**Hand-over note: visit to a children's gait laboratory**

The laboratory belongs to a teaching hospital. It treats children who walk in a crouch because they can't straighten their knees. It wants a powered exoskeleton: a knee-ankle-foot brace for each leg that helps the knee to extend in walking sessions. The hospital's orthopaedic workshop has plain machines and will build and maintain about ten pairs a year.

**The child**
- Up to 25 kg; trainers of size 31.
- Knee axis to ankle axis 273 mm, ankle axis to the foot's sole 49 mm, crotch 210 mm above the knee axis. Limb shapes come from casts.

**Knee**
- 16.1 N·m of extension help at the peak, for moments, and 8 N·m through a three-minute walk.
- At least 250 degrees/s unloaded.
- Bends to at least 95 degrees. The drive must never push it more than 5 degrees past straight.
- Must still move when the power is off.
- The therapists need a record of the torque that really reaches the shank, and of when the foot is loaded.

**Ankle**
- At least 25 degrees each way. The therapist must be able to narrow this, or lock the foot square for a child who stands on the ball of it.
- The toes mustn't drop in swing.

**Wearing it**
- The pair weighs at most 3.6 kg, without trainers and control box.
- Beside the knee, nothing stands out more than 80 mm from the brace's outer side, or the hands hit it. The cable to the control box doesn't count.
- No fastener may touch the skin. Keep 25 mm clear below the crotch.
- The braces are put on first; the powered part then joins them, and leaves them, without tools.

**Power and surroundings**
- An attendant walks behind with the control box, which is a separate job. The motors run on 24 V, 180 W nominal for the pair.
- Indoors, on a treadmill or in a corridor, always supervised. Expect sweat and tugs on the cable.

**Design reasoning**

**What the child and the drive ask of the structure**

- Peak help: 16.1 N·m at the knee, which is 16.1 / 0.273 = 59 N at the ankle.
- Ankle locked, child on the ball of one foot, 85 mm ahead of the pivot: 25 × 9.81 × 0.085 = 20.8 N·m.
- A cable tug, and a drive that keeps pushing at a straight knee.

**Decisions**

1. **One line of uprights on the outer side of each leg.** A second one inside would need another aligned knee joint, and the two would rub between the knees. The legs stay separate, so the hips are free.

2. **The motor lies across the front of the leg, and a chain drives the knee.** A gearmotor on the knee axis is 93 mm long by itself and breaks the 80 mm limit. A motor along the thigh with bevel gears would fit, but this workshop would have to shim their mesh. A roller chain is bought and forgives small errors. The motor axis stands 105 mm from the knee, 70 degrees from the thigh.

3. **A 22 mm, 90 W motor with an 89:1 gearhead and 28:8 sprockets.** The ratio is 89 × 3.5 = 311.5. I take 65% for the gearhead and 96% for the chain.
   - Rated: 0.0517 × 311.5 × 0.65 × 0.96 = 10 N·m at 3.82 A.
   - Peak: 16.1 N·m needs 3.82 × 16.1 / 10.05 = 6.1 A.
   - Speed: 16,000 / 311.5 = 51 rpm, or 308 degrees/s.
   - The gearhead gives 16.1 / (3.5 × 0.96) = 4.8 N·m at the peak. That is beyond the catalogue rating of this size, so the controller allows it for moments only. A larger gearhead would add mass in front of the knee, but a broken one can let the child fall: it must be one rated for 4.8 N·m. The weight limit leaves (3.6 − 3.2) / 2 = 0.2 kg a leg; ratio and room have to be worked out.

4. **Both sprockets are held on both sides.** The chain pulls with 16.1 / 0.0284 = 570 N.
   - The small sprocket's hub runs on into a bush in an outer bridge, so the gearhead's shaft doesn't carry the pull as a cantilever.
   - The knee turns in a 6900 bearing inside and a 686 outside, 40 mm apart. The inner one takes 570 × 33.5 / 40 = 477 N.
   - The bridge stands on a post between the chain's runs. A roller that can shift by 8.5 mm takes up the slack run.

5. **The torque sensor sits between large sprocket and shank.** Motor current would be simpler, but more than a third of the torque is lost on the way. The 25 N·m flanged sensor reads what passes on. An inner link steadies the shank upright on the pivot; it turns in a bush, so that it carries no torque past the sensor.

6. **The stop for a straight knee is shut inside the joint.** An outside stop would be a finger trap.
   - A dog under the large sprocket runs in a blind groove of the main plate and meets a polyurethane buffer. After 2 degrees (180 N·m/rad × 0.035 = 6 N·m) it meets a metal ledge.
   - At the peak the ledge sees at most 16.1 / 0.0205 = 785 N on 6.3 × 1.6 mm, or 78 MPa in 7075 aluminium.
   - The drive's push ends here, ahead of the sensor.
   - At 110 degrees of bend the inner link meets an ear on the thigh bracket. This stop lies open, so fingers must keep clear. A fabric sleeve must cover link and ear; that it keeps fingers out and can't jam there is to be tested.

7. **Uprights of 7075, 19 × 5 mm, slide into the braces.** At the 9.3 mm latch hole the section modulus is 5 × (19³ − 9.3³) / (6 × 19) = 266 mm³, so 16.1 N·m gives 61 MPa. Each upright passes through two nylon blocks, 58 mm from centre to centre. A sprung pin drops 2.5 mm into the bar in each, and a ramp on the bar's end lifts the pins on the way in. The near pin is 9 mm and the far hole 7.8 mm, so the near pin can't catch in the wrong hole.

8. **Polypropylene shells, 3 mm, vacuum formed over the child's form.** Carbon laminate would be lighter, but an orthotist can ease a pressure point in polypropylene with a heat gun. The shells are open in front and have 3 degrees of draft. Screws end in flat T-nuts under unbroken foam. The thigh's inner rim stops at 170 mm and its pad at 176 mm.

9. **A sprung, adjustable ankle joint.** A rigid ankle would miss the range, and a plain hinge would let the toes drop. Two spring plungers press on two lobes of a stirrup, 11.3 mm from the pivot, and an M8 screw ends each plunger's travel. Run in by 6.4 mm, the screws lock the foot.
   - Locked, a lobe carries 20.8 / 0.0113 = 1840 N. On a 5 mm radius, 4 mm wide, that is √(1840 × 110,000 / (π × 4 × 5)) = 1.8 GPa, so stirrup and plungers are hardened 420 stainless.
   - A stainless bar inside the shank shell, 18 × 2.5 mm, takes the moment up to the latch blocks: 160 MPa at its 5.9 mm holes, even if the plastic carries nothing.

10. **The cable ends on the thigh upright.** A milled cradle holds the plug pair, and two ties clamp the jacket to its tail, so that a tug doesn't reach the leads. The 15 contacts serve three phases on two contacts each, five Hall wires, two encoder wires and a thermistor pair. The leads to torque and foot sensor have latching in-line plugs. The foot sensor lies under the ball, where a crouching child stands.

**Making ten pairs a year**

- Milled 7075: main plate, thigh and shank brackets, cradle. Milled 6061: bridge and post. Milled stainless: ankle housing. Milled polyurethane: buffer.
- Uprights: 7075 bar, bent and drilled, with the ramp milled. Ankle springs: coiled.
- Turned, with milled teeth: sprockets. The small one is cut from quenched and tempered bar, and its journal is ground.
- Turned: pivot stubs, retainer, tensioner, latch pins, plungers, ankle bushing.
- Laser-cut: inner link, stirrup, backing bar, nut plate, latch leaves and knobs, strap loops, foam.
- Printed: chain guard in ABS, latch blocks in PA12.
- No tooling beyond forming moulds, drilling jigs and a broach for the small sprocket's bore. Thigh bracket, bridge, cradle, uprights and guard fit either leg.
- Bought: gearmotor, chain, sensors, bearings, bushes, connectors, T-nuts, screws.

**Assembly and service**

1. Press bearing and dowel into the thigh bracket. Add main plate, buffer, thigh upright, post and gearmotor.
2. On the bench, join large sprocket, torque sensor and shank bracket. Lay the endless chain round both sprockets and put the set on together.
3. Fit the tensioner, then the bridge and pivot screw.
4. Add shank upright, inner link, nut plate and retainer, then guard and connector.
5. Build shells and ankle, slide the uprights in, fit the latches and lay the leads.

To change a chain, take off guard, bridge, tensioner and retainer, loosen the small sprocket's set screw, free the shank upright, and lift out the set from step 2.

**Check against the brief**

| Target | Verdict |
|---|---|
| 16.1 N·m peak | Not yet met: the motor gives it by calculation at 6.1 A, but the gearhead is overloaded for moments |
| 8 N·m for three minutes | Torque met with the present gearhead (10 N·m); motor heating to be tested |
| 250 degrees/s | Met with the present gearhead: 308 unloaded |
| Bend of 95 degrees | Met: 110 |
| At most 5 degrees past straight | Met: 2 at the ledge, which also halts a runaway drive: 50 / 0.0205 = 2440 N, or 242 MPa against a yield of about 500 MPa |
| Moves without power | No brake, and the gears can be driven backward; drag to be tested |
| Torque and foot load recorded | One sensor for each on each leg; the chain also bends the torque sensor with 93 N × 32 mm = 3 N·m, whose effect on the reading is to be tested |
| Ankle 25 degrees each way, lockable | Met: 30, and locks square; the foot shell's strength under the locked load is to be tested |
| Toes held up | 0.28 N·m from the spring; to be tested |
| 3.6 kg | Met with the present gearhead: 3.2 kg |
| 80 mm beside the knee | Met: about 71 mm, over the sensor's leads |
| No fastener on the skin | Missed in two places: a nylon cable tie lies bare inside the shank shell, and one at the heel. Each needs a foam patch, checked like the foam bands. Foam covers the shells' metal fasteners, and the knee bolt ends 4.7 mm outside the shells' plane. The ankle screw's end is bare, flush with the back of its housing; its gap to the ankle bone is to be tested |
| 25 mm below the crotch | Met: 34 mm |
| Joins without tools | Missed in part: two knobs free each upright without tools, but the uprights slide in from opposite ends, so the thigh brace must stay unstrapped until both are in. The thigh's latch blocks must open at one edge and have a thicker wall at the other, so that its upright swings in after the shank's; their pins, hung on that wall, alone then hold it, against up to 16.1 / 0.058 = 278 N each; that pins and walls bear this and that no knock lifts the pins is to be tested |
| 24 V, 180 W | Met: 2 × 90 W nominal; the box must give about 12 A for moments |
| Child's sizes, ten pairs a year | Sizes met: 273 mm from knee to ankle axis, 49 mm from there to the insole's top, and the foot shell is drawn inside a trainer of size 31. Ten pairs not shown: the hours, and who laser-cuts, prints and hardens, have to be worked out |
| Sweat and tugs on the cable | Not shown. The ankle springs must be of stainless wire, and chain and sprockets need a rust protection that is yet to be chosen. One M3 screw holds the cradle; the tug it bears has to be calculated |

**Weak spots, of which only the chain's ripple is accepted**

- A finger can reach the chain through the main plate's window and at the open rear of the large sprocket. Use must stay supervised. The plate must lose its window. The rear needs a cover of its own, fitted before the shank bracket, whose step must move away from the knee; how far has to be worked out, as it stands 33 mm from the axis and the chain reaches 28.4 + 2.9 = 31.3 mm.
- If the controller runs away, the dog may strike the ledge with about 50 N·m (an estimate). Gearhead and inner bearing are then changed, but the child may already have fallen. This stays open: the new gearhead must bear the blow, or the servo drivers must limit current and speed without the controller.
- If the child overstretches the knee, that torque does pass through the sensor, which is rated for 25 N·m. How large it can get must be worked out, and the overload limit asked of the sensor's maker.
- Eight teeth make the chain's speed ripple by 1 − cos 22.5° = 7.6%.
- Three foam bands are cemented to polypropylene, which bonds poorly even when roughened and flamed. They need checking.

The model below shows none of these changes yet. Gearhead, runaway blow, sensor overload, finger guards, latch blocks, rust protection and the cradle's screw hold up its release; the foam patches can be stuck on at the fitting, before the first walk.

design.py (build123d, millimetres) builds the pieces and their assembly, and ends with product, the parts list, where each made piece names the folder of its shop programs. Its other words: bodies: what moves as one, the first standing still; joins: how the copies of a body hold; joints: a tree, each at 0 in the pose drawn; stops: copies that meet at the end of a range; couples: gears, screws, belts and cables; followers: pushed along until they touch; springs: their two ends; cables: drawn only; order: each copy with the way it comes from, and how far; show: about six seconds of the product at work; stands: false if it is held, hung or bolted down; mounted: what a wall, door or bench holds; bends: pressed aside as the other moves; yearly: how many are made in a year; spec: the ratings, loads, sizes and flows of such a product; drives: what moves each axis. Part 1 of 4:

FILE: design.py
"""Pediatric knee-extension exoskeleton: a pair of knee-ankle-foot orthoses, each with a chain-driven knee.

A leg is drawn as the right one: x forward, y up the limb, z outward along the knee's axis,
the origin on that axis at the main plate's inner face. The left leg is its mirror image.
"""

import functools
import math

from build123d import *


# ---- stance: (right, left)
ANKLE_AT = ((0, 0), (-84, 360))
HEEL_UP = (0, 10)
ANKLE_BEND, KNEE_BEND = 21, 60
KNEE_RANGE, ANKLE_RANGE = 110, 30

# ---- screws: tapping drill, clearance hole, pitch; all are set with medium threadlocker
TAP_DRILL = {2.5: 2.05, 3: 2.5, 4: 3.3, 5: 4.2, 8: 6.8}
CLEAR = {2.5: 2.9, 3: 3.4, 4: 4.5, 5: 5.5}
PITCH = {2.5: 0.45, 3: 0.5, 4: 0.7, 5: 0.8, 8: 1.25}
SINK = 2.26  # countersink over the thread's size, for ISO 10642 heads
LEAD_IN = 0.3
PAIR = 12  # between the two screws of a bracket or a quick release

# ---- main plate
CENTRES = 105  # knee to gearhead
DRIVE_TILT = 20  # the module points this far above square to the thigh
PLATE_T, PLATE_R, NOSE_R = 3, 32, 12.5
WINDOW_X, WINDOW_L, WINDOW_H, WINDOW_R = 35.5, 25, 26, 5
IDLER_X, IDLER_SLOT = 57, (8, 16.5)  # the tensioner bears on the run that is slack in extension
SPIGOT_D, SPIGOT_H, SPIGOT_PLAY = 26, 4, 0.04
FRAME_SCREW, FRAME_DOWEL, DOWEL_D, DOWEL_L = (6, 20.5), 25, 4, 8  # on the thigh bracket
DOWEL_FIT = 0.02  # tight in the bracket, sliding in the plate

# ---- gearmotor: 22 mm, 24 V, 90 W, three planetary stages
MOTOR_D, GEARHEAD_L, MOTOR_L, RING_L, ENCODER_L = 22, 39, 48.6, 2, 3
GEAR_RATIO, STAGE_RATIO = 89, 4.5
GEAR_BORE, CARRIER_Z, STAGE_PITCH, SUN_D, SUN_L = 18.4, -12.3, 8, 4.4, 5.2  # the gearhead's inside
PILOT_D, PILOT_L, FACE_PCD, FACE_THREAD = 10, 2, 17, 6  # the gearhead's face
SHAFT_D, SHAFT_FLAT, SHAFT_L, FLAT_FROM, SHAFT_PLAY = 6, 2.5, 22.5, 5, 0.02

# ---- chain drive, ANSI 25 (04C)
BIG_TEETH, SMALL_TEETH = 28, 8  # 3.5:1
CHAIN_P, CHAIN_LINKS, ROLLER_D, CHAIN_PIN_D = 6.35, 52, 3.3, 2.3
CHAIN_INSIDE, CHAIN_PLATE, CHAIN_W, CHAIN_H, CHAIN_WAIST = 3.2, 0.75, 7.9, 5.8, 4.4
TOOTH_T, TOOTH_TAPER, TAPER_L = 2.8, 0.6, 2.4
BIG_OD, SMALL_OD = 60, 19
SPROCKET_TOP = 9
CHAIN_Z = SPROCKET_TOP - TOOTH_T / 2
BIG_HUB_D, BIG_HUB_Z = 49, 4.4  # the hub roofs the stop's groove
NECK_D, NECK_FILLET, COLLAR_D, COLLAR_FROM, COLLAR_TO = 10, 0.5, 14, 12.2, 17.7  # the small sprocket's hub
JOURNAL_PLAY = 0.03  # its round end is ground, and runs in the nose bush
SET_SCREW_Z, SET_SCREW_L = (COLLAR_FROM + COLLAR_TO) / 2, 4
IDLER_D, IDLER_L, STUD_D, STUD_L, STUD_HEAD, STUD_HEAD_L = 10, 7.8, 7, 8.2, 9, 2  # the tensioner
STUD_PLAY, WASHER = 0.08, (4.3, 9, 0.8)

# ---- torque sensor: flanged, four M5 holes and a pilot bore in each face
SENSOR_D, SENSOR_L, SENSOR_PCD, SENSOR_BORE, SENSOR_FLANGE = 41, 25.4, 25.4, 8, 9
GLAND_ANGLE, GLAND_Z, GLAND_D, GLAND_L = 180, 24, 6, 4
DISC_Z = SPROCKET_TOP + SENSOR_L

# ---- knee pivot: bearings 6900 and 686
INNER_BEARING, OUTER_BEARING = (10, 22, 6), (6, 13, 5)
INNER_SEAT = SPIGOT_H - INNER_BEARING[2]
SEAT_GRIP, JOURNAL_GRIP = 0.01, 0.005  # the bearings' seats are M7, their journals k5
BUSH, BUSH_FLANGE_T = (8, 10, 5.5, 15), 1  # in the inner link and the bridge's nose: bore, H7 seat, length, flange; they are sold oversize
STUB_GRIP, LINK_FLOAT = 0.04, 0.4  # the stubs in the large sprocket and the shank bracket; the inner link's end play each way
STUB_COLLAR, STUB_PILOT_L, OUTER_STUB_D, STUB_SHORT = 12.5, 3, 7, 0.1
RETAINER_D, RETAINER_T, RETAINER_EDGE = 27, 3, 0.8
PIVOT_WASHER, PIVOT_SCREW_L = (3.2, 7, 0.5), 6

# ---- extension stop, shut inside the joint: a dog under the large sprocket's hub runs in a blind groove of the main plate and meets a buffer, then the ledge under it
GROOVE_R, GROOVE_W, GROOVE_Z, GROOVE_CORNER, GROOVE_OVER = 20.5, 9.5, -2, 1.6, 3  # it runs so many degrees past full flexion
DOG_W, DOG_ARC, DOG_Z, DOG_CORNER = 8, 18, -1.6, 0.8
LEDGE_Z, BUFFER_GIVE = 0, 2  # the groove's floor steps up under the buffer, and halts the dog once that has given so many degrees
BUFFER_T, BUFFER_ARC = 4, 20  # the dog meets it at a straight knee
BUFFER_HEEL, BUFFER_GRIP, BUFFER_HOLLOW = 10.5, 0.08, 2  # its round heel is pressed into the groove's wider end
CRESCENT_R, CRESCENT_W, CRESCENT_SPAN, CRESCENT_CORNER = 21, 13.4, (122, 323), 4.5  # the groove's back, on the plate's inner face

# ---- uprights, 19 x 5
BAR_W, BAR_T, BAR_Z, BAR_END_R, BAR_PLAY = 19, 5, -3, 4, 0.3  # BAR_Z: the outer face at the knee
CRANK, CRANK_ANGLE, CRANK_R = 8, 18, 25
RAMP, RAMP_ANGLE = 3.2, 30  # at the free end; it lifts the latches
THIGH_BAR, THIGH_SCREW, THIGH_CRANK, THIGH_BLOCKS = (29, 225), 37.5, 68, (135, 193)
SHANK_BAR, SHANK_SCREW, SHANK_CRANK, SHANK_BLOCKS = (-35, -230), -44, -76, (-135, -193)
SHANK_X = -14.5  # the shank upright runs behind the knee's axis

# ---- thigh bracket
HEAD_R, BRACKET_W, BRACKET_TOP, BRACKET_BLOCK, BLOCK_CORNER, LIP_BORE = 14, 23.5, 55, 14.5, 3.5, 19
BRACKET_CORNER, HEAD_FILLET, CHANNEL_R = 1, 6, 3.2
EAR_SPAN, EAR_ROOT, EAR_GAP = (20, 27), 30, 0.05  # the flexion stop, which the inner link's back meets; one on each side, for either leg

# ---- shank bracket and inner link
DISC_T, TAB_W, TAB_T, TAB_END = 3.6, 24, 4, -62
STEP_Y, STEP_T, STEP_R, STEP_FILLET = -33, 4, 5, 2
NECK_Y, NECK_ROOT, NECK_R, NECK_FRONT_R, TAB_CORNER, TAB_LIP = -28, (-10, -12), 4, 6.5, 1.5, 4.8
LINK_T, LINK_Z, LINK_CRANK_Y, LINK_ANGLE, LINK_WAIST, LINK_KNEE = 3, -4.3, -16, 14, (-6, -9.7), -29
LINK_END, LINK_CORNER, LINK_BLEND, LINK_SLANT = -64, 3, 6, 61
NUT_PLATE_W, NUT_PLATE_T = 12, 4

# ---- outer bridge
BRIDGE_W, BRIDGE_NOSE, BRIDGE_Z, BRIDGE_T = 15, 7, 19, 4
ARM_Z, ARM_T, RISER_X, RISER_T, STRUT_FOOT, STRUT_HEAD, STRUT_T = 38.6, 6, 40.5, 4, 37, 23.5, 2.5
BRIDGE_FILLET, BRIDGE_LIP_BORE, POST_X, POST_HOLES = 1.6, 11, 79.5, 7

# ---- bridge post: its foot stands along the run that pulls, and its head reaches toward the slack one
POST_SPAN, POST_W, POST_R = (12.5, 50), 8, 2  # back from the gearhead's axis
POST_ASIDE = 0.8  # away from that run, which dips 0.63 mm at every tooth of the small sprocket
FOOT_SCREWS_AT, FOOT_DOWELS_AT = (25, 34), (17, 42)
POST_HEAD_Z, POST_HEAD_Y, HEAD_DOWELS_AT, HEAD_SCREW_L = 12.3, 3, (60, 88), 8
POST_DOWEL_D, POST_DOWEL_L = 3, 8

# ---- chain guard: it covers both runs and their nips, and leaves the back of the large sprocket open
GUARD_GAP, GUARD_WALL, GUARD_LOW, GUARD_HIGH, GUARD_STEP = 0.3, 2.4, 18, 31, 42
GUARD_SCREWS, GUARD_BOSS_W, GUARD_EDGE_R = (53, 66), 12, 1.5
GUARD_ROOM, GUARD_COUNTERBORE, GUARD_SEAT = 1.5, 6.2, 1.5

# ---- quick releases
BLOCK_W, BLOCK_L, BLOCK_H, BLOCK_FLOOR, BLOCK_PLAY, BLOCK_EDGE = 24.5, 40, 14.8, 4, 0.3, 1.5
BLOCK_GRIP = 3  # under the screws' heads
LATCH_Y, LATCH_D, LATCH_BITE, LATCH_PLAY, LATCH_LIFT = -10, 9, 2.5, 0.3, 3.1  # the latch's inside
LATCH_TIPS = (LATCH_D, 7.5)  # near the knee and far from it: the near pin rides over the far one's hole
LATCH_NECK, LATCH_SPIGOT, LATCH_CONE = 4, 3, 15  # the leaf rocks on the pin's conical shoulder
KEEPER_D, KEEPER_BORE, KEEPER_L, KEEPER_Z = 2, 1.2, 24, 11.8  # the spring pin that ends the latch's travel both ways
LEAF_SCREW_Y, LEAF_L, LEAF_W, LEAF_T, LEAF_SEAT, LEAF_RELIEF, LEAF_SLOT = 14.5, 37, 11, 0.4, 0.5, 0.3, 1.2
LEAF_ROOT, LEAF_SET = LEAF_SCREW_Y - 3, 2.5  # the leaf is set down here by so many degrees and presses on its pin with 3 N; it is drawn flat
KNOB_L, KNOB_W, KNOB_T, KNOB_GAP = 16, 9, 2.5, 3  # the fingertips reach under its ends
SHELL_Z = BAR_Z - CRANK - BAR_T - BLOCK_FLOOR  # the shells' flat outer side

# ---- shells: a U open to the front; rows of (y, outer radius, inner-side radius)
SHELL_T, SHELL_DRAFT, SHELL_FLAT, CROWN_FLAT = 3, 3, 8, 4  # the sides run straight to the front, to leave the mould
THIGH_ROWS = ((30, 32, 50), (86, 32, 50), (144, 39, 54), (260, 39, 54))
SHANK_ROWS = ((-290, 24, 34), (-240, 24, 31), (-212, 24, 31), (-114, 35, 37), (-36, 35, 37))
THIGH_EDGE, SHANK_EDGE = 34, 9
# trim lines from the side: (x, y, corner radius)
THIGH_TRIM_TOP = ((THIGH_EDGE, 237, 10), (-56, 226, 0))
THIGH_TRIM_LOW = ((-56, 88, 0), (-14, 48, 25), (THIGH_EDGE, 48, 10))
GROIN_Y, THIGH_SPLIT = 170, -111  # from here on the inner side ends 30 to 55 mm under the crotch
THIGH_TRIM_INNER = ((THIGH_EDGE, GROIN_Y, 10), (-56, GROIN_Y, 0))
THIGH_RIM = ((-10, 242, 0), (-58, 229, 25), (-100, GROIN_Y, 18), (-130, GROIN_Y, 0), (-130, 30, 0), (-10, 30, 0))  # from behind: (z, y, corner radius)
SHANK_TRIM_TOP = ((SHANK_EDGE, -54, 10), (-24, -54, 20), (-66, -98, 0), (-66, -206, 0), (-36, -206, 14))
SHANK_TRIM_OUTER = ((-30, -263, 10), (-3, -263, 10), (SHANK_EDGE, -236, 20))  # it runs on behind the ankle joint
SHANK_TRIM_INNER = ((-34, -262, 16), (SHANK_EDGE, -262, 16))
SHANK_SPLIT = -50  # the inner side reaches down over the ankle bone
STRAP_W, STRAP_T, RIVET_D, RIVET_HOLE, RIVET_BACK = 38, 1.5, 4, 4.2, 9
THIGH_STRAPS, CALF_STRAP = ((215, 150), (74, 74)), (-90, -90)  # the heights of each strap's chafe and of its rivet on the inner side
STRAP_RISE = ((24, 128), (8, 112))  # how far along the upper strap its lower and its upper edge climb from the one to the other
CHAFE_W, CHAFE_TAIL, CHAFE_BEND, CHAFE_R, CHAFE_SLOT, CHAFE_TIP, CHAFE_CORNER = 45, 10, 50, 4, (3, 6.5), 13, 3
STRAP_R, STRAP_TURN, STRAP_LAP = 18, 52, 38
RIVET_HEAD, RIVET_BASE_T, RIVET_CAP_H = 9, 0.6, 1.6  # its flat base lies on the shell, under the pad
NUT_D, NUT_HOLE, NUT_FLANGE, NUT_FLANGE_T, NUT_SHORT = 6, 5.9, 11, 1, 0.2  # the T-nuts, whose knurled barrels are pressed into shells and backing bar
NUT_SLOT = (1.2, 0.6)  # across the flange, for a driver to hold against the screw
BACKING_W, BACKING_T = 18, 2.5  # inside the shank shell: it takes the ankle's moment up to the quick releases
PAD_T, PAD_BACK = 3, 1
TOP_PAD, KNEE_PAD, CALF_PAD = (208, 249), (54, 94), (-108, -58)  # from and to, along the limb
GROIN_PAD, TOP_PAD_FALL = (140, 176), ((44, 130), (70, 154))  # the top pad on the inner side, and how far along it its edges fall with the rim
FRONT_PAD, FRONT_PAD_R, FRONT_PAD_ARC, FRONT_PAD_T = (72, 188), 42, 96, 4
SHIN_PAD_L, SHIN_PAD_ARC, SHIN_PAD_T = 64, 76, 5  # sewn inside the calf strap
SIDE_PAD_T, SIDE_PAD_RIM = 4, 6  # stuck on the T-nuts' flanges
WING_W, WING_TURN, WING_TIP = 42, 70, 6  # the shank's side pad has a wing, which lies over the Achilles tendon and reaches 8 mm past the shell's rim

# ---- ankle joint, about its pivot
ANKLE_Y, HOUSING_W, HOUSING_T, HOUSING_R, HOUSING_TOP, HOUSING_EDGE = -273, 33, 12, 15, 29, 1
TANG_W, TANG_T, TANG_SCREW, TANG_TOP = 16, 3, 41, 58
HOUSING_FLANK_R, HOUSING_CORNER, TANG_CORNER, TANG_ROOT = 20, 2.5, 4, 3.2
BOSS_Y, BOSS_D, BOSS_HOLE = 20, 10, 10.1  # on the housing's back: it reaches through the shell into the backing bar
BOSS_L = SHELL_T + BACKING_T - NUT_SHORT
STIRRUP_T, SLOT_W, SLOT_TOP, EYE_R, EYE_ROOT, SPRING_X = 4, 4.2, 7.5, 7, 1.6, 11  # the joint's inside
LOBE_X, LOBE_DROP, LOBE_R = 11.3, 5.5, 5  # the stirrup's two hardened lobes, on which the plungers' flat faces bear along a line
STIRRUP_W, STIRRUP_BEND_Y, STIRRUP_BEND_R, STIRRUP_HOLES, STIRRUP_END_R = 30, -19, 6, 13, 4
STIRRUP_FOOT, STIRRUP_ROWS = (-19, 55, 24), (-13, 18, 49)  # its cross plate (from, to, height) and its three pairs of screws
BUSHING_D, ADJUSTER_D, ADJUSTER_L, ADJUSTER_THREAD = 9, 8, 8, 13
PLUNGER_D, PLUNGER_HEAD, PLUNGER_STEM, PLUNGER_L, PLUNGER_EDGE = 6.65, 4, 4.2, 19, 0.2
BUSHING_L, BUSHING_BORE, BUSHING_PLAY = SLOT_W - 0.02, 5.03, 0.05
SPRING_OD, SPRING_WIRE, SPRING_COILS, SPRING_FREE = 6.6, 0.9, 11.5, 29.2
COVER_D, COVER_T = 17, 0.4
ANKLE_Z = SHELL_Z + HOUSING_T / 2

# ---- foot shell, from the ankle's foot on the sole's outer edge; inside the shoe
HEEL_X, TOE_X, HEEL_W, BALL_X, BALL_FLARE, SOLE_R, FOOT_H, FOOT_SCREW_H = -46, 134, 56, 85, 7, 9, 48, 23
ARCH_X, SOLE_BLEND, TOE_TAPER, INNER_FLARE = 62, 40, 8, 6
FOOT_TRIM = ((-60, FOOT_H, 0), (-30, FOOT_H, 12), (-16, 38, 14), (60, 38, 30), (TOE_X, 13, 3), (TOE_X, -10, 0), (-60, -10, 0))
FSR_D, FSR_T, FSR_TAIL, FSR_TAIL_W = 18, 0.5, 127, 7  # the sensor lies under the ball of the foot, which a crouching child stands on
LEAD_HOLE, LEAD_HOLE_TILT, HEEL_TIE_H = 10, 35, 15  # its flat tail leaves through the heel's corner, under the insole; its lead is tied on outside
INSOLE_T, INSOLE_INSET = 3, 5.5  # it fills the shell's dish, and its edge is cemented under the heel pad

# ---- trainer: rows of (height, heel, toe, half width at the heel, half width at the ball)
SHOE_ROWS = ((0, -55, 160, 36, 44), (10, -57, 161, 38, 45), (20, -58, 156, 39, 45), (30, -58, 138, 39, 44), (40, -57, 104, 39, 40), (50, -56, 80, 39, 36), (62, -55, 62, 38, 33), (76, -54, 52, 37, 31), (92, -53, 48, 36, 29))
SHOE_COLLAR = ((-80, 44, 0), (-40, 42, 16), (-12, 33, 20), (18, 36, 18), (38, 84, 6), (70, 84, 0), (70, 100, 0), (-80, 100, 0))
GROOVE_PITCH, LACE_FROM, LACE_PITCH, LACES = 26, 42, 14, 5
SHOE_Z, SHOE_WALL, SOLE_T, TOE_BREAK, TOE_SPRING = -27, 3, 18, 90, (135, 5)

# ---- connector: high-density D-sub, 15 ways, shell size E, in metal hoods
HOOD_W, HOOD_L, HOOD_T, HOOD_NECK, HOOD_FACE = 33, 34, 15, 10, -54
D_SHELL, NECK_L, HOOD_PANEL, HOOD_SCREWS = (5, 8, 17), 6, (9, 9, 18, 0.4), (21, 7.5, 4.5)  # panel: x, length, width, depth; screws: x, z, head
CLIP_W, CLIP_BAR, CLIP_PLAY, CLIP_R = 10, 5, 0.6, 1.6  # the cradle that the hoods are strapped into
STRAP_TIE_W, STRAP_TIE_T = 3.6, 1.2
JACKET_END, JACKET_TILT = (-114, 78), 37  # where the tether's leads leave its jacket
CLIP_TAIL, CLIP_TAIL_T, JACKET_TIES = 24, 8, (4, 18)  # the cradle's tail runs on under the jacket, which two ties hold down on it
TIE_EYE, TIE_EYE_WALL = 3.2, 2.6  # each tie passes through a slot in the tail

# ---- leads
TETHER_D, DRIVE_LEAD_D, MOTOR_LEAD_D, SENSOR_LEAD_D, FOOT_LEAD_D = 14, 7, 6, 2.5, 2
MOTOR_LOOP_R, MOTOR_LOOP_WAY = 20, 135  # the motor's lead turns back into the encoder's end
LEAD_SOCKET, LEAD_PLUG, LEAD_PLUG_IN, LEAD_GRIP = (9, 6, 14), (7, 4, 14), 6, 3
CATCH_W, CATCH_T, CATCH_BARB, CATCH_L, CATCH_PLAY = 4, 0.8, 0.6, 2, 0.1  # the latch of each in-line plug
SLEEVE_D = 6  # over the slack of the red leads
THERMISTOR, THERMISTOR_LEAD_D, MOTOR_TIE_Z = (2, 4, 10), 1.5, -66  # it lies on the motor's can, under the tie
TETHER_PLUG_D, TETHER_PLUG_L = 22, 46
TIE_Y, TIE_W, TIE_T, TIE_HEAD = -29.6, 2.5, 1, 4.5
LEAD_TIES, TIE_SPAN, TIE_HOLE = ((-135, -46), (-185, -43)), 7, 3.2  # (y, x) on the shank shell

# ---- the gait laboratory's markers
MARKER_D, MARKER_BASE, MARKER_BASE_T = 9.5, 14, 1.5
THIGH_MARKERS, SHANK_MARKERS = ((178, -30), (146, 24), (100, -27)), ((-112, -40), (-205, -36))  # (y, x)
KNEE_MARKER, INNER_KNEE_MARKER, INNER_ANKLE_MARKER, SHOE_MARKERS = 17, (60, 2), (-250, -8), (0, 0.21)

LOW = (Align.CENTER, Align.CENTER, Align.MIN)
HIGH = (Align.CENTER, Align.CENTER, Align.MAX)


# ================================================================ helpers

def sin(a):
    return math.sin(math.radians(a))


def cos(a):
    return math.cos(math.radians(a))


def tan(a):
    return math.tan(math.radians(a))


def polar(r, a):
    return Vector(r * cos(a), r * sin(a))


def outline(corners):
    """A face through (x, y, corner radius)."""
    with BuildSketch() as sketch:
        with BuildLine():
            Polyline(*[c[:2] for c in corners], close=True)
        make_face()
        for x, y, r in corners:
            if r:
                fillet(sketch.vertices().sort_by_distance((x, y, 0))[0], r)
    face = sketch.sketch.face()
    return face if face.normal_at().Z > 0 else -face


def both_halves(half, *middle):
    """Corners on the +x side, any on the middle, and the first ones mirrored."""
    return [*half, *middle, *[(-x, *rest) for x, *rest in reversed(half)]]


def mirrored(right, about=Plane.XY):
    with BuildPart() as part:
        add(mirror(right, about, mode=Mode.PRIVATE))
    return part.part


def turned(points):
    """A solid of revolution about z through (diameter, z)."""
    with BuildPart() as part:
        with BuildSketch(Plane.XZ):
            with BuildLine():
                Polyline(*[(d / 2, z) for d, z in points], close=True)
            make_face()
        revolve(axis=Axis.Z)
    return part.part


def bore(d, z0, z1, lead0=0.0, lead1=0.0):
    """A hole from z0 up to z1, with a lead-in at either mouth."""
    low = [(d + 2 * lead0, z0), (d, z0 + lead0)] if lead0 else [(d, z0)]
    high = [(d, z1 - lead1), (d + 2 * lead1, z1)] if lead1 else [(d, z1)]
    return turned([(0, z0), *low, *high, (0, z1)])


def blind(d, depth, drill):
    """A tapped or reamed hole down from z = 0 for what reaches that deep, with the drill's end under it."""
    cut, drilled = blind_depths(depth)
    return turned([(0, 0), (d, 0), (d, -cut), (drill, -cut), (drill, -drilled), (0, -drilled - 0.3 * drill)])


def blind_depths(depth):
    return depth + 0.8, depth + 1.6


def sink_depth(d):
    return (SINK * d - CLEAR[d]) / 2


def strip_walk(start, heading, steps, t):
    """Stations (point, heading, centre of the bend before it) along a strip's middle; steps are (straight, turn, inner radius)."""
    at, stations = Vector(start), [(Vector(start), heading, None)]
    for run, turn, radius in steps:
        at += polar(run, heading)
        stations.append((at, heading, None))
        if turn:
            reach = math.copysign(radius + t / 2, turn)
            centre, heading = at + polar(reach, heading + 90), heading + turn
            at = centre - polar(reach, heading + 90)
            stations.append((at, heading, centre))
    return stations


def strip(start, heading, steps, t, width):
    """A bent strip: its section lies in y and z, its width along x."""
    stations = strip_walk(start, heading, steps, t)
    with BuildPart() as part:
        with BuildSketch(Plane.YZ):
            with BuildLine():
                for side in (t / 2, -t / 2):
                    for (p, a, _), (q, b, centre) in zip(stations, stations[1:]):
                        p, q = p + polar(side, a + 90), q + polar(side, b + 90)
                        if centre is None:
                            Line(p, q)
                        else:
                            ThreePointArc(p, centre + (p - centre).rotate(Axis.Z, (b - a) / 2), q)
                for p, a, _ in (stations[0], stations[-1]):
                    Line(p + polar(t / 2, a + 90), p - polar(t / 2, a + 90))
            make_face()
        extrude(amount=width / 2, both=True)
    return part.part


def cranked(y0, y_crank, y1, z, offset, angle, radius, t):
    """Start, heading and steps of a strip from y0 to y1 whose outer face, at z, steps inward by offset."""
    way, r = math.copysign(1, y1 - y0), radius + t / 2
    slant = (offset - 2 * r * (1 - cos(angle))) / sin(angle)
    first = abs(y_crank - y0) - r * tan(angle / 2)
    last = abs(y1 - y0) - first - 2 * r * sin(angle) - slant * cos(angle)
    return (y0, z - t / 2), 90 - 90 * way, [(first, -way * angle, radius), (slant, way * angle, radius), (last, 0, 0)]


def sector(r, width, start, end, corner):
    """A part of a ring about the knee's axis, between two angles."""
    with BuildSketch() as sketch:
        with BuildLine():
            inner, outer = [CenterArc((0, 0), r + side * width / 2, start, end - start) for side in (-1, 1)]
            Line(inner @ 0, outer @ 0)
            Line(inner @ 1, outer @ 1)
        make_face()
        fillet(sketch.vertices(), corner)
    return sketch.sketch


def tapered(r_knee, r_nose):
    """The outline round two circles, at the knee and at the gearhead."""
    a = math.degrees(math.acos((r_knee - r_nose) / CENTRES))
    nose = Vector(CENTRES, 0)
    with BuildSketch() as sketch:
        with BuildLine():
            ThreePointArc(polar(r_knee, a), (-r_knee, 0), polar(r_knee, -a))
            Line(polar(r_knee, -a), nose + polar(r_nose, -a))
            ThreePointArc(nose + polar(r_nose, -a), (CENTRES + r_nose, 0), nose + polar(r_nose, a))
            Line(nose + polar(r_nose, a), polar(r_knee, a))
        make_face()
    return sketch.sketch


# ================================================================ knee frame

def on_plate(x, y):
    """A point of the thigh bracket, as the main plate has it."""
    return Vector(x, y).rotate(Axis.Z, -DRIVE_TILT)


def pitch_radius(teeth):
    return CHAIN_P / 2 / sin(180 / teeth)


RUN_ANGLE = math.degrees(math.asin((pitch_radius(BIG_TEETH) - pitch_radius(SMALL_TEETH)) / CENTRES))


def on_post(back, aside=0.0):
    """A point of the post's foot, which lies parallel to the chain's lower run."""
    return Vector(CENTRES, 0) + Vector(-back, POST_ASIDE + aside).rotate(Axis.Z, RUN_ANGLE)


FRAME_SCREWS = [(side * FRAME_SCREW[0], FRAME_SCREW[1]) for side in (1, -1)]
PLATE_SCREWS, PLATE_DOWELS = [[tuple(on_plate(*p))[:2] for p in points] for points in (FRAME_SCREWS, [(0, FRAME_DOWEL)])]
MOTOR_SCREWS = [(CENTRES + p.X, p.Y) for p in (polar(FACE_PCD / 2, a) for a in (60, 180, 300))]
POST_SCREWS, POST_DOWELS = [(POST_X + side * POST_HOLES / 2, 0) for side in (-1, 1)], [(x, 0) for x in HEAD_DOWELS_AT]
FOOT_SCREWS, FOOT_DOWELS = [[tuple(on_post(back))[:2] for back in places] for places in (FOOT_SCREWS_AT, FOOT_DOWELS_AT)]
SENSOR_SCREWS = [tuple(polar(SENSOR_PCD / 2, a))[:2] for a in (45, 135, 225, 315)]
THIGH_SCREWS = [(0, THIGH_SCREW + k * PAIR) for k in (0, 1)]
SHANK_SCREWS = [(SHANK_X, SHANK_SCREW - k * PAIR) for k in (0, 1)]
CLIP_SCREW = (0, BRACKET_TOP + (CLIP_BAR + (HOOD_T - HOOD_NECK) / 2) / 2)
TAB_FRONT, LINK_BACK = SHANK_X + TAB_W / 2, (SHANK_X - TAB_W / 2, STEP_Y - 1)


IDLER_SLOTS = [(IDLER_X, side * sum(IDLER_SLOT) / 2) for side in (1, -1)]


def plate_profile():
    with BuildSketch() as sketch:
        add(tapered(PLATE_R, NOSE_R))
        with Locations((WINDOW_X, 0)):
            RectangleRounded(WINDOW_L, WINDOW_H, WINDOW_R, mode=Mode.SUBTRACT)
    return sketch.sketch


def idler_slots():
    with BuildSketch() as sketch:
        with Locations(*IDLER_SLOTS):
            SlotCenterToCenter(IDLER_SLOT[1] - IDLER_SLOT[0], CLEAR[4], rotation=90)
    return sketch.sketch


DOG_AT = 270  # toward the shank
BUFFER_FROM = DOG_AT - DRIVE_TILT + DOG_ARC / 2  # the dog's face at a straight knee, as the main plate has it
BUFFER_TO = BUFFER_FROM + BUFFER_ARC
GROOVE_FROM = BUFFER_FROM - DOG_ARC - KNEE_RANGE - GROOVE_OVER


def track_profile():
    """The groove's deep part, which the dog runs in; it ends at the ledge."""
    return sector(GROOVE_R, GROOVE_W, GROOVE_FROM, BUFFER_FROM + BUFFER_GIVE, GROOVE_CORNER)


def groove_profile():
    with BuildSketch() as sketch:
        add(sector(GROOVE_R, GROOVE_W, GROOVE_FROM, BUFFER_TO, GROOVE_CORNER))
        with Locations(polar(GROOVE_R, BUFFER_TO)):
            Circle(BUFFER_HEEL / 2)
    return sketch.sketch


def buffer_profile():
    """Its nose is narrower than the groove, which leaves it room to bulge."""
    with BuildSketch() as sketch:
        add(sector(GROOVE_R, DOG_W, BUFFER_FROM, BUFFER_TO, DOG_CORNER))
        with Locations(polar(GROOVE_R, BUFFER_TO)):
            Circle((BUFFER_HEEL + BUFFER_GRIP) / 2)
        fillet(sketch.vertices().sort_by_distance(polar(GROOVE_R, BUFFER_FROM + 0.75 * BUFFER_ARC))[:2], BUFFER_HOLLOW)
    return sketch.sketch


def crescent_profile():
    return sector(CRESCENT_R, CRESCENT_W, *CRESCENT_SPAN, CRESCENT_CORNER)


def make_main_plate_right():
    with BuildPart() as plate:
        extrude(plate_profile(), PLATE_T)
        extrude(idler_slots(), PLATE_T, mode=Mode.SUBTRACT)
        extrude(crescent_profile(), BAR_Z)
        for profile, floor in ((groove_profile(), LEDGE_Z), (track_profile(), GROOVE_Z)):
            with BuildSketch(Plane.XY.offset(floor)):
                add(profile)
            extrude(amount=PLATE_T - floor, mode=Mode.SUBTRACT)
        add(bore(SPIGOT_D, 0, PLATE_T), mode=Mode.SUBTRACT)
        with Locations((CENTRES, 0)):
            add(bore(PILOT_D, 0, PLATE_T), mode=Mode.SUBTRACT)
        for d, points in ((4, PLATE_SCREWS), (2.5, MOTOR_SCREWS)):
            with Locations(*points):
                add(bore(CLEAR[d], 0, PLATE_T, 0, sink_depth(d)), mode=Mode.SUBTRACT)
        for d, points in ((DOWEL_D + DOWEL_FIT, PLATE_DOWELS), (POST_DOWEL_D + DOWEL_FIT, FOOT_DOWELS), (CLEAR[4], FOOT_SCREWS)):
            with Locations(*points):
                Cylinder(d / 2, PLATE_T, align=LOW, mode=Mode.SUBTRACT)
    return plate.part


def make_main_plate_left():
    return mirrored(make_main_plate_right(), Plane.XZ)


def make_stop_buffer():
    """Polyurethane of 55 Shore D, which gives about 180 N m a radian at the knee. Turned over, it serves the other leg."""
    with BuildPart() as buffer:
        extrude(buffer_profile(), BUFFER_T / 2, both=True)
    return buffer.part


def on_ear(y):
    """The point at that height which the inner link's back reaches in full flexion, on the +x side."""
    waist, back = [Vector(p).rotate(Axis.Z, -KNEE_RANGE) for p in (LINK_WAIST, LINK_BACK)]
    return -waist.X - (back - waist).X * (y - waist.Y) / (back - waist).Y - EAR_GAP, y


def ear_corners():
    """From the ear's tip to the bracket's top."""
    w, r = BRACKET_W / 2, BRACKET_CORNER
    return [(*on_ear(EAR_SPAN[1]), r), (w, EAR_ROOT, HEAD_FILLET), (w, BRACKET_TOP, r)]


def thigh_bracket_profile():
    w, (low, high) = BRACKET_W / 2, [Vector(on_ear(y)) for y in EAR_SPAN]
    leaves = low.Y + (w - low.X) * (high - low).Y / (high - low).X
    with BuildSketch() as sketch:
        add(outline(both_halves([(w, 0, 0), (w, leaves, HEAD_FILLET), *ear_corners()])))
        Circle(HEAD_R)
        fillet(sketch.vertices().filter_by_position(Axis.Y, 1, HEAD_R), HEAD_FILLET)
    return sketch.sketch


def thigh_block_profile():
    """The thick part of the thigh bracket, with its ears and the channel that holds the upright's edges."""
    w, c, r = BRACKET_W / 2, BAR_W / 2 + BAR_PLAY / 2, BRACKET_CORNER
    return outline(both_halves([(w - BLOCK_CORNER, BRACKET_BLOCK, r), (*on_ear(EAR_SPAN[0]), r), *ear_corners(), (c, BRACKET_TOP, 0), (c, THIGH_BAR[0] - BAR_PLAY, CHANNEL_R)]))


def make_thigh_bracket():
    back = BAR_Z - BAR_T
    with BuildPart() as bracket:
        extrude(thigh_bracket_profile(), BAR_Z)
        extrude(thigh_block_profile(), back)
        d = SPIGOT_D - SPIGOT_PLAY  # slides into the plate's bore
        add(turned([(0, 0), (d, 0), (d, SPIGOT_H - LEAD_IN), (d - 2 * LEAD_IN, SPIGOT_H), (0, SPIGOT_H)]))
        add(bore(INNER_BEARING[1] - SEAT_GRIP, INNER_SEAT, SPIGOT_H, 0, LEAD_IN), mode=Mode.SUBTRACT)  # seat of the 6900 bearing
        add(bore(LIP_BORE, BAR_Z, INNER_SEAT), mode=Mode.SUBTRACT)
        with Locations(*FRAME_SCREWS):
            add(bore(4, back, 0), mode=Mode.SUBTRACT)  # M4
        with Locations((0, FRAME_DOWEL)):
            add(bore(DOWEL_D - DOWEL_FIT, back, 0, 0, LEAD_IN), mode=Mode.SUBTRACT)
        with Locations(*THIGH_SCREWS):
            add(bore(CLEAR[4], BAR_Z, 0, 0, sink_depth(4)), mode=Mode.SUBTRACT)
    return bracket.part


def bridge_profile():
    """The bridge from the side: x along it, y outward."""
    top, back, nose, r = ARM_Z + ARM_T, RISER_X + RISER_T, CENTRES + BRIDGE_NOSE, BRIDGE_FILLET
    slope = (STRUT_FOOT - STRUT_HEAD) / (ARM_Z - BRIDGE_Z)
    inside = STRUT_HEAD + STRUT_T * math.hypot(1, slope)
    with BuildSketch() as sketch:
        add(outline([(-BRIDGE_W / 2, ARM_Z, 0), (STRUT_HEAD, ARM_Z, 4), (STRUT_FOOT, BRIDGE_Z, 1), (nose, BRIDGE_Z, 0), (nose, BRIDGE_Z + BRIDGE_T, 0),
                     (back, BRIDGE_Z + BRIDGE_T, 2 * r), (back, top, 1), (-BRIDGE_W / 2, top, 0)]))
        add(outline([(inside - slope, ARM_Z + 1, r), (RISER_X, ARM_Z - (RISER_X - inside) / slope, r), (RISER_X, ARM_Z + 1, r)]), mode=Mode.SUBTRACT)
    return sketch.sketch


def make_bridge():
    top = ARM_Z + ARM_T
    with BuildPart() as bridge:
        with BuildSketch(Plane.XZ):
            add(bridge_profile())
        extrude(amount=BRIDGE_W / 2, both=True)
        with BuildSketch(Plane.XY.offset(ARM_Z)):  # round end at the knee
            Rectangle(BRIDGE_W, 2 * BRIDGE_W, align=(Align.MAX, Align.CENTER))
            Circle(BRIDGE_W / 2, mode=Mode.SUBTRACT)
        extrude(amount=ARM_T, mode=Mode.SUBTRACT)
        add(bore(OUTER_BEARING[1] - SEAT_GRIP, ARM_Z, ARM_Z + OUTER_BEARING[2], LEAD_IN), mode=Mode.SUBTRACT)  # seat of the 686 bearing
        add(bore(BRIDGE_LIP_BORE, ARM_Z, top), mode=Mode.SUBTRACT)
        with Locations((CENTRES, 0)):
            add(bore(BUSH[1], BRIDGE_Z, BRIDGE_Z + BRIDGE_T, LEAD_IN), mode=Mode.SUBTRACT)
        for d, points in ((CLEAR[3], POST_SCREWS), (POST_DOWEL_D + DOWEL_FIT, POST_DOWELS), (3, [(x, 0) for x in GUARD_SCREWS])):
            with Locations(*points):
                add(bore(d, BRIDGE_Z, BRIDGE_Z + BRIDGE_T), mode=Mode.SUBTRACT)
    return bridge.part


def post_foot_profile():
    return outline([(*tuple(on_post(back, side * POST_W / 2))[:2], POST_R) for back, side in zip(POST_SPAN + POST_SPAN[::-1], (1, 1, -1, -1))])


def post_head_profile():
    low = [on_post(back, -POST_W / 2) for back in POST_SPAN]
    return outline([*[(p.X, p.Y, POST_R) for p in low], *[(p.X - (POST_HEAD_Y - p.Y) * tan(RUN_ANGLE), POST_HEAD_Y, POST_R) for p in low[::-1]]])


# (places, size, drill, how far screw or dowel reaches) in the post's head; the foot's screws are tapped right through.
POST_DOWEL_HOLE = (POST_DOWEL_D - DOWEL_FIT, POST_DOWEL_D - 0.2)
HEAD_HOLES = ((POST_SCREWS, 3, TAP_DRILL[3], HEAD_SCREW_L - BRIDGE_T), (POST_DOWELS, *POST_DOWEL_HOLE, POST_DOWEL_L - BRIDGE_T))


def make_bridge_post_right():
    with BuildPart() as post:
        for profile, z in ((post_foot_profile(), PLATE_T), (post_head_profile(), POST_HEAD_Z)):
            with BuildSketch(Plane.XY.offset(z)):
                add(profile)
            extrude(amount=BRIDGE_Z - z)
        with Locations(*FOOT_SCREWS):
            add(bore(4, PLATE_T, BRIDGE_Z), mode=Mode.SUBTRACT)  # M4
        with Locations(*[Pos(x, y, PLATE_T) * Rot(180, 0, 0) for x, y in FOOT_DOWELS]):
            add(blind(POST_DOWEL_HOLE[0], POST_DOWEL_L - PLATE_T, POST_DOWEL_HOLE[1]), mode=Mode.SUBTRACT)
        for points, d, drill, depth in HEAD_HOLES:
            with Locations(*[(x, y, BRIDGE_Z) for x, y in points]):
                add(blind(d, depth, drill), mode=Mode.SUBTRACT)
    return post.part


def make_bridge_post_left():
    return mirrored(make_bridge_post_right(), Plane.XZ)


def make_chain_guard():
    inside, wall = (PLATE_R + GUARD_GAP, NOSE_R + GUARD_GAP), GUARD_WALL
    big = 4 * CENTRES
    with BuildPart() as guard:
        extrude(tapered(inside[0] + wall, inside[1] + wall), GUARD_HIGH)
        fillet(guard.edges().group_by(Axis.Z)[-1], GUARD_EDGE_R)
        with Locations((GUARD_STEP, 0, GUARD_LOW)):  # low over the large sprocket
            Box(big, big, big, align=(Align.MAX, Align.CENTER, Align.MIN), mode=Mode.SUBTRACT)
        Box(big, big, big, align=(Align.MAX, Align.CENTER, Align.CENTER), mode=Mode.SUBTRACT)  # open behind the knee's axis
        extrude(tapered(*inside), GUARD_LOW - wall, mode=Mode.SUBTRACT)
        with BuildSketch():
            add(tapered(*inside))
            split(bisect_by=Plane.YZ.offset(GUARD_STEP + wall))
        extrude(amount=GUARD_HIGH - wall, mode=Mode.SUBTRACT)
        with BuildSketch():  # room for the sensor and the bridge
            Circle(SENSOR_D / 2 + GUARD_ROOM)
            Rectangle(RISER_X + RISER_T + 1, BRIDGE_W + 1, align=(Align.MIN, Align.CENTER))
        extrude(amount=GUARD_HIGH, mode=Mode.SUBTRACT)
        with BuildSketch(Plane.XY.offset(BRIDGE_Z + BRIDGE_T)):  # oval boss that stands on the bridge
            with Locations((sum(GUARD_SCREWS) / 2, 0)):
                SlotOverall(GUARD_SCREWS[1] - GUARD_SCREWS[0] + GUARD_BOSS_W - 2, GUARD_BOSS_W)
        extrude(amount=GUARD_HIGH - wall - BRIDGE_Z - BRIDGE_T)
        with Locations(*[(x, 0, GUARD_HIGH) for x in GUARD_SCREWS]):
            CounterBoreHole(CLEAR[3] / 2, GUARD_COUNTERBORE / 2, GUARD_SEAT, GUARD_HIGH - BRIDGE_Z)
    return guard.part


# ================================================================ chain drive

def tooth_gap(teeth, outside):
    """Roller seat and flanks to ISO 606, about the x axis: seven points from tip to tip, on three arcs."""
    seat, flank, span = 0.52 * ROLLER_D, 0.12 * ROLLER_D * (teeth + 2), 62 - 45 / teeth
    roller = Vector(pitch_radius(teeth), 0)
    foot, centre = roller + polar(seat, 180 - span), roller + polar(seat + flank, 180 - span)
    far, r = centre.length, outside / 2
    tip = polar(r, math.degrees(math.atan2(centre.Y, centre.X) - math.acos((far ** 2 + r ** 2 - flank ** 2) / (2 * far * r))))
    middle = centre + ((foot + tip) / 2 - centre).normalized() * flank
    return [Vector(p.X, -p.Y) for p in (tip, middle, foot)] + [roller - Vector(seat, 0), foot, middle, tip]


def tooth_profile(teeth, outside):
    gap, pitch = tooth_gap(teeth, outside), 360 / teeth
    points = gap + [polar(outside / 2, pitch / 2), gap[0].rotate(Axis.Z, pitch)]
    with BuildSketch() as sketch:
        with BuildLine():
            for k in range(teeth):
                for first in (0, 2, 4, 6):
                    ThreePointArc(*[p.rotate(Axis.Z, k * pitch) for p in points[first:first + 3]])
        make_face()
    return sketch.sketch


def tooth_rim(outside):
    """The turned rim of a sprocket: its teeth narrow toward the tips."""
    low, root = SPROCKET_TOP - TOOTH_T, outside - 2 * TAPER_L
    return [(root, low), (outside, low + TOOTH_TAPER), (outside, SPROCKET_TOP - TOOTH_TAPER), (root, SPROCKET_TOP)]


def dog_profile():
    return sector(GROOVE_R, DOG_W, DOG_AT - DOG_ARC / 2, DOG_AT + DOG_ARC / 2, DOG_CORNER)


def make_large_sprocket():
    """Its dog halts the drive ahead of the torque sensor."""
    with BuildPart() as sprocket:
        add(turned([(0, BIG_HUB_Z), (BIG_HUB_D, BIG_HUB_Z), (BIG_HUB_D, SPROCKET_TOP - TOOTH_T), *tooth_rim(BIG_OD + 0.01), (0, SPROCKET_TOP)]))
        extrude(tooth_profile(BIG_TEETH, BIG_OD), SPROCKET_TOP + 1, mode=Mode.INTERSECT)
        with BuildSketch(Plane.XY.offset(DOG_Z)):
            add(dog_profile())
        extrude(amount=BIG_HUB_Z - DOG_Z)
        add(bore(SENSOR_BORE, BIG_HUB_Z, SPROCKET_TOP, LEAD_IN), mode=Mode.SUBTRACT)
        with Locations(*SENSOR_SCREWS):
            add(bore(CLEAR[5], BIG_HUB_Z, SPROCKET_TOP, sink_depth(5)), mode=Mode.SUBTRACT)
    return sprocket.part


def shaft_section(play=0.0):
    """The gearhead's 6 mm shaft with its flat toward +x."""
    with BuildSketch() as sketch:
        Circle(SHAFT_D / 2 + play)
        split(bisect_by=Plane.YZ.offset(SHAFT_FLAT + play), keep=Keep.BOTTOM)
    return sketch.sketch


def nose(d, z, way):
    """A shaft's end at z with its lead-in; way is +1 if the shaft runs on upward."""
    return [(d - 2 * LEAD_IN, z), (d, z + way * LEAD_IN)]


HUB_PROFILE = [*nose(BUSH[0] - JOURNAL_PLAY, SHAFT_L, -1), (BUSH[0] - JOURNAL_PLAY, COLLAR_TO), *nose(COLLAR_D, COLLAR_TO, -1)]


def make_small_sprocket():
    low = SPROCKET_TOP - TOOTH_T
    with BuildPart() as sprocket:
        add(turned([(0, low), *tooth_rim(SMALL_OD + 0.01), (NECK_D, SPROCKET_TOP), (NECK_D, COLLAR_FROM), (0, COLLAR_FROM)]))
        extrude(tooth_profile(SMALL_TEETH, SMALL_OD), COLLAR_TO, mode=Mode.INTERSECT)
        add(turned([(0, COLLAR_FROM), (COLLAR_D, COLLAR_FROM), *HUB_PROFILE[::-1], (0, SHAFT_L)]))
        fillet(sprocket.edges().filter_by(GeomType.CIRCLE).filter_by(lambda e: abs(e.radius - NECK_D / 2) < 0.01), NECK_FILLET)
        extrude(shaft_section(SHAFT_PLAY), SHAFT_L, mode=Mode.SUBTRACT)  # the flat carries the torque
        with Locations(Plane.YZ.location * Pos(0, SET_SCREW_Z)):
            Cylinder(3 / 2, COLLAR_D, align=LOW, mode=Mode.SUBTRACT)  # M3
    return sprocket.part


def chain_path(idler_y):
    """Clockwise from the large sprocket's top: (length in pitches, the point at a share of it) for each run and wrap."""
    wheels = [(Vector(0, 0), pitch_radius(BIG_TEETH), BIG_TEETH), (Vector(IDLER_X, idler_y), -(IDLER_D + CHAIN_H) / 2, None),
              (Vector(CENTRES, 0), pitch_radius(SMALL_TEETH), SMALL_TEETH)]
    pairs = list(zip(wheels, wheels[1:] + wheels[:1]))
    normals = [math.degrees(math.atan2((q - p).Y, (q - p).X) + math.acos((r - s) / (q - p).length)) for (p, r, _), (q, s, _) in pairs]
    path = []
    for ((p, r, _), (q, s, teeth)), a, b in zip(pairs, normals, normals[1:] + normals[:1]):
        leave, meet = p + polar(r, a), q + polar(s, a)
        path.append(((meet - leave).length / CHAIN_P, lambda f, u=leave, v=meet: u + (v - u) * f))
        wrap = -((a - b) % 360) if teeth else (b - a) % 360
        pitches = -wrap * teeth / 360 if teeth else math.radians(wrap) * -s / CHAIN_P
        path.append((pitches, lambda f, q=q, s=s, a=a, wrap=wrap: q + polar(s, a + wrap * f)))
    return path, normals[0]


@functools.cache
def idler_y():
    """Where the tensioner takes up all the slack."""
    low, high = IDLER_SLOT[0], IDLER_SLOT[1] + IDLER_D / 2
    for _ in range(30):
        middle = (low + high) / 2
        low, high = (middle, high) if sum(n for n, _ in chain_path(middle)[0]) > CHAIN_LINKS else (low, middle)
    return low


@functools.cache
def chain_pins():
    path, leaves = chain_path(idler_y())
    phase, pins = (leaves + KNEE_BEND + DRIVE_TILT) * BIG_TEETH / 360 % 1, []  # the rollers lie in the large sprocket's gaps
    for k in range(CHAIN_LINKS):
        s = k + phase
        for length, point in path:
            if s <= length:
                pins.append(point(s / length))
                break
            s -= length
    return pins


def pinion_angle():
    pin = max(chain_pins(), key=lambda p: p.X)
    return math.degrees(math.atan2(pin.Y, pin.X - CENTRES))

def make_chain():
    """It is riveted endless, and goes on and off together with its two sprockets."""
    pins = chain_pins()
    links = [Location((p + q) / 2, math.degrees(math.atan2((q - p).Y, (q - p).X))) for p, q in zip(pins, pins[1:] + pins[:1])]
    with BuildSketch() as side_plate:
        with BuildLine():
            u, v = CHAIN_P / 2 - CHAIN_H / 2 * sin(25), CHAIN_H / 2 * cos(25)
            for way in (1, -1):
                ThreePointArc((way * u, way * v), (way * (CHAIN_P + CHAIN_H) / 2, 0), (way * u, -way * v))
                ThreePointArc((way * u, way * v), (0, way * CHAIN_WAIST / 2), (-way * u, way * v))
        make_face()
    with BuildPart() as chain:
        with BuildSketch():
            with Locations(*pins):
                Circle(CHAIN_PIN_D / 2)
        parts = [extrude(amount=CHAIN_W / 2, both=True, mode=Mode.PRIVATE)]
        with BuildSketch():
            with Locations(*pins):
                Circle(ROLLER_D / 2)
        parts.append(extrude(amount=CHAIN_INSIDE / 2, both=True, mode=Mode.PRIVATE))
        for places, z in ((links[::2], CHAIN_INSIDE / 2), (links[1::2], CHAIN_INSIDE / 2 + CHAIN_PLATE + 0.1)):  # inner and outer links
            with BuildSketch(Plane.XY.offset(z), Plane.XY.offset(-z - CHAIN_PLATE)):
                with Locations(*places):
                    add(side_plate.sketch)
            parts.append(extrude(amount=CHAIN_PLATE, mode=Mode.PRIVATE))
        add([solid for part in parts for solid in part.solids()])
    return chain.part


def make_tensioner_roller():
    with BuildPart() as roller:
        Cylinder(IDLER_D / 2, IDLER_L, align=LOW)
        chamfer(roller.edges().filter_by(GeomType.CIRCLE), LEAD_IN)
        add(bore(STUD_D, 0, IDLER_L), mode=Mode.SUBTRACT)
    return roller.part


STUD_PROFILE = [*nose(STUD_D - STUD_PLAY, 0, 1), (STUD_D - STUD_PLAY, STUD_L), (STUD_HEAD, STUD_L), (STUD_HEAD, STUD_L + STUD_HEAD_L)]


def make_tensioner_stud():
    top = STUD_L + STUD_HEAD_L
    with BuildPart() as stud:
        add(turned([(0, 0), *STUD_PROFILE, (0, top)]))
        add(bore(4, 0, top), mode=Mode.SUBTRACT)  # M4
    return stud.part


# ================================================================ knee pivot and shank side

LINK_BUSH_Z = LINK_Z - LINK_T  # its flange lies on the link's inner face
STUB_END, STUB_STEP = LINK_BUSH_Z - BUSH_FLANGE_T - LINK_FLOAT, LINK_BUSH_Z + BUSH[2] - BUSH_FLANGE_T + LINK_FLOAT
STUB_TOP, PIVOT_WASHER_Z = ARM_Z + OUTER_BEARING[2] - STUB_SHORT, ARM_Z + OUTER_BEARING[2]
STUB_THREAD, STUB_DRILLED = 8, 10
PILOT = SENSOR_BORE - 0.02  # slides into the sensor
LINK_JOURNAL, INNER_JOURNAL, OUTER_JOURNAL = BUSH[0] - 0.04, INNER_BEARING[0] + JOURNAL_GRIP, OUTER_BEARING[0] + JOURNAL_GRIP
INNER_STUB_JOURNALS = [*nose(LINK_JOURNAL, STUB_END, 1), (LINK_JOURNAL, STUB_STEP), *nose(INNER_JOURNAL, STUB_STEP, 1), (INNER_JOURNAL, SPIGOT_H), (STUB_COLLAR, SPIGOT_H)]
INNER_STUB_PILOT = [*nose(PILOT, SPROCKET_TOP + STUB_PILOT_L, -1), (PILOT, SPROCKET_TOP - LEAD_IN), (SENSOR_BORE + STUB_GRIP, SPROCKET_TOP - 2 * LEAD_IN),
                    (SENSOR_BORE + STUB_GRIP, BIG_HUB_Z)]  # pressed in, so that the retainer's bolt can be tightened
OUTER_STUB_PROFILE = [*nose(OUTER_JOURNAL, STUB_TOP, -1), (OUTER_JOURNAL, ARM_Z), (OUTER_STUB_D - 0.02, ARM_Z), (OUTER_STUB_D - 0.02, ARM_Z - 1),
                      (OUTER_STUB_D + STUB_GRIP, ARM_Z - 1 - LEAD_IN), (OUTER_STUB_D + STUB_GRIP, DISC_Z), (PILOT, DISC_Z)]  # pressed in as well, for the pivot screw
OUTER_STUB_PILOT = nose(PILOT, DISC_Z - STUB_PILOT_L, 1)


def make_inner_stub():
    with BuildPart() as stub:
        add(turned([(0, STUB_END), *INNER_STUB_JOURNALS, (STUB_COLLAR, BIG_HUB_Z), *INNER_STUB_PILOT[::-1], (0, SPROCKET_TOP + STUB_PILOT_L)]))
        add(turned([(0, STUB_END), (4, STUB_END), (4, STUB_END + STUB_THREAD), (TAP_DRILL[4], STUB_END + STUB_THREAD), (TAP_DRILL[4], STUB_END + STUB_DRILLED),
                    (0, STUB_END + STUB_DRILLED + 1)]), mode=Mode.SUBTRACT)  # M4
    return stub.part


def make_outer_stub():
    with BuildPart() as stub:
        add(turned([(0, STUB_TOP), *OUTER_STUB_PROFILE, *OUTER_STUB_PILOT[::-1], (0, DISC_Z - STUB_PILOT_L)]))
        with Locations((0, 0, STUB_TOP)):
            add(blind(3, PIVOT_SCREW_L, TAP_DRILL[3]), mode=Mode.SUBTRACT)  # M3
    return stub.part


def make_retainer():
    with BuildPart() as retainer:
        Cylinder(RETAINER_D / 2, RETAINER_T, align=HIGH)
        chamfer(retainer.edges().sort_by(Axis.Z)[0], RETAINER_EDGE)
        add(bore(CLEAR[4], -RETAINER_T, 0), mode=Mode.SUBTRACT)
    return retainer.part


def shank_bracket_profile():
    """Disc, slanted neck and tab, from the outer side."""
    front, back, r = Vector(TAB_FRONT, NECK_Y), SHANK_X - TAB_W / 2, SENSOR_D / 2
    touch = polar(r, math.degrees(math.atan2(front.Y, front.X) + math.acos(r / front.length)))
    with BuildSketch() as sketch:
        add(outline([(0, 0, 0), (*NECK_ROOT, 0), (back, NECK_Y, NECK_R), (back, TAB_END, TAB_CORNER), (front.X, TAB_END, TAB_CORNER),
                     (front.X, front.Y, NECK_FRONT_R), (touch.X, touch.Y, 0)]))
        Circle(r)
        fillet(sketch.vertices().sort_by_distance((*NECK_ROOT, 0))[0], NECK_R)
    return sketch.sketch


def make_shank_bracket_right():
    top, tab, low, back = DISC_Z + DISC_T, BAR_Z + TAB_T, BAR_Z - TAB_LIP, STEP_Y - STEP_T
    with BuildPart() as bracket:
        with BuildSketch(Plane.YZ):  # the step inward to the tab
            add(outline([(SENSOR_D, DISC_Z, 0), (SENSOR_D, top, 0), (back, top, STEP_R), (back, tab, STEP_FILLET), (TAB_END - 1, tab, 0), (TAB_END - 1, low, 0),
                         (STEP_Y, low, 0), (STEP_Y, DISC_Z, STEP_FILLET)]))
        extrude(amount=SENSOR_D, both=True)
        extrude(shank_bracket_profile(), 2 * top, both=True, mode=Mode.INTERSECT)
        with Locations((SHANK_X, STEP_Y + 1, BAR_Z)):  # channel for the upright
            Box(BAR_W + BAR_PLAY, -TAB_END, BAR_T, align=(Align.CENTER, Align.MAX, Align.MAX), mode=Mode.SUBTRACT)
        add(bore(OUTER_STUB_D, DISC_Z, top, LEAD_IN), mode=Mode.SUBTRACT)
        with Locations(*SENSOR_SCREWS):
            add(bore(CLEAR[5], DISC_Z, top, 0, sink_depth(5)), mode=Mode.SUBTRACT)
        with Locations(*SHANK_SCREWS):
            add(bore(CLEAR[4], BAR_Z, tab, 0, sink_depth(4)), mode=Mode.SUBTRACT)
    return bracket.part


def make_shank_bracket_left():
    return mirrored(make_shank_bracket_right())


LINK_STRIP = cranked(RETAINER_D / 2 + 1, LINK_CRANK_Y, LINK_END - 1, LINK_Z, LINK_Z - BAR_Z + BAR_T, LINK_ANGLE, LINK_T, LINK_T)


def link_profile():
    front = Vector(TAB_FRONT, LINK_KNEE)
    head = front - polar(front.dot(polar(1, LINK_SLANT)), LINK_SLANT)
    with BuildSketch() as sketch:
        add(outline([(0, 0, 0), (*LINK_WAIST, 0), (*LINK_BACK, LINK_BLEND), (LINK_BACK[0], LINK_END, LINK_CORNER), (front.X, LINK_END, LINK_CORNER),
                     (front.X, front.Y, LINK_BLEND), (head.X, head.Y, 0)]))
        Circle(RETAINER_D / 2)
        fillet(sketch.vertices().sort_by_distance((*LINK_WAIST, 0))[0], 2)
    return sketch.sketch


def make_inner_link_right():
    with BuildPart() as link:
        add(strip(*LINK_STRIP, LINK_T, 3 * TAB_W))
        extrude(link_profile(), SHELL_Z, mode=Mode.INTERSECT)
        add(bore(BUSH[1], SHELL_Z, 0), mode=Mode.SUBTRACT)
        with Locations(*SHANK_SCREWS):
            add(bore(CLEAR[4], SHELL_Z, 0), mode=Mode.SUBTRACT)
    return link.part


def make_inner_link_left():
    return mirrored(make_inner_link_right())


def nut_plate_profile():
    with BuildSketch() as sketch:
        SlotCenterToCenter(PAIR, NUT_PLATE_W, rotation=90)
    return sketch.sketch


def make_nut_plate():
    with BuildPart() as plate:
        with BuildSketch():
            add(nut_plate_profile())
            with GridLocations(0, PAIR, 1, 2):
                Circle(4 / 2, mode=Mode.SUBTRACT)  # M4
        extrude(amount=-NUT_PLATE_T)
    return plate.part


# ================================================================ uprights and quick releases

THIGH_STRIP = cranked(THIGH_BAR[0], THIGH_CRANK, THIGH_BAR[1], BAR_Z, CRANK, CRANK_ANGLE, CRANK_R, BAR_T)
SHANK_STRIP = cranked(SHANK_BAR[0], SHANK_CRANK, SHANK_BAR[1], BAR_Z, CRANK, CRANK_ANGLE, CRANK_R, BAR_T)
THIGH_THREADS = [(y, 4) for _, y in THIGH_SCREWS] + [(CLIP_SCREW[1], 3)]


def latch_holes(blocks):
    return [(y + LATCH_Y, tip + LATCH_PLAY) for y, tip in zip(blocks, LATCH_TIPS)]
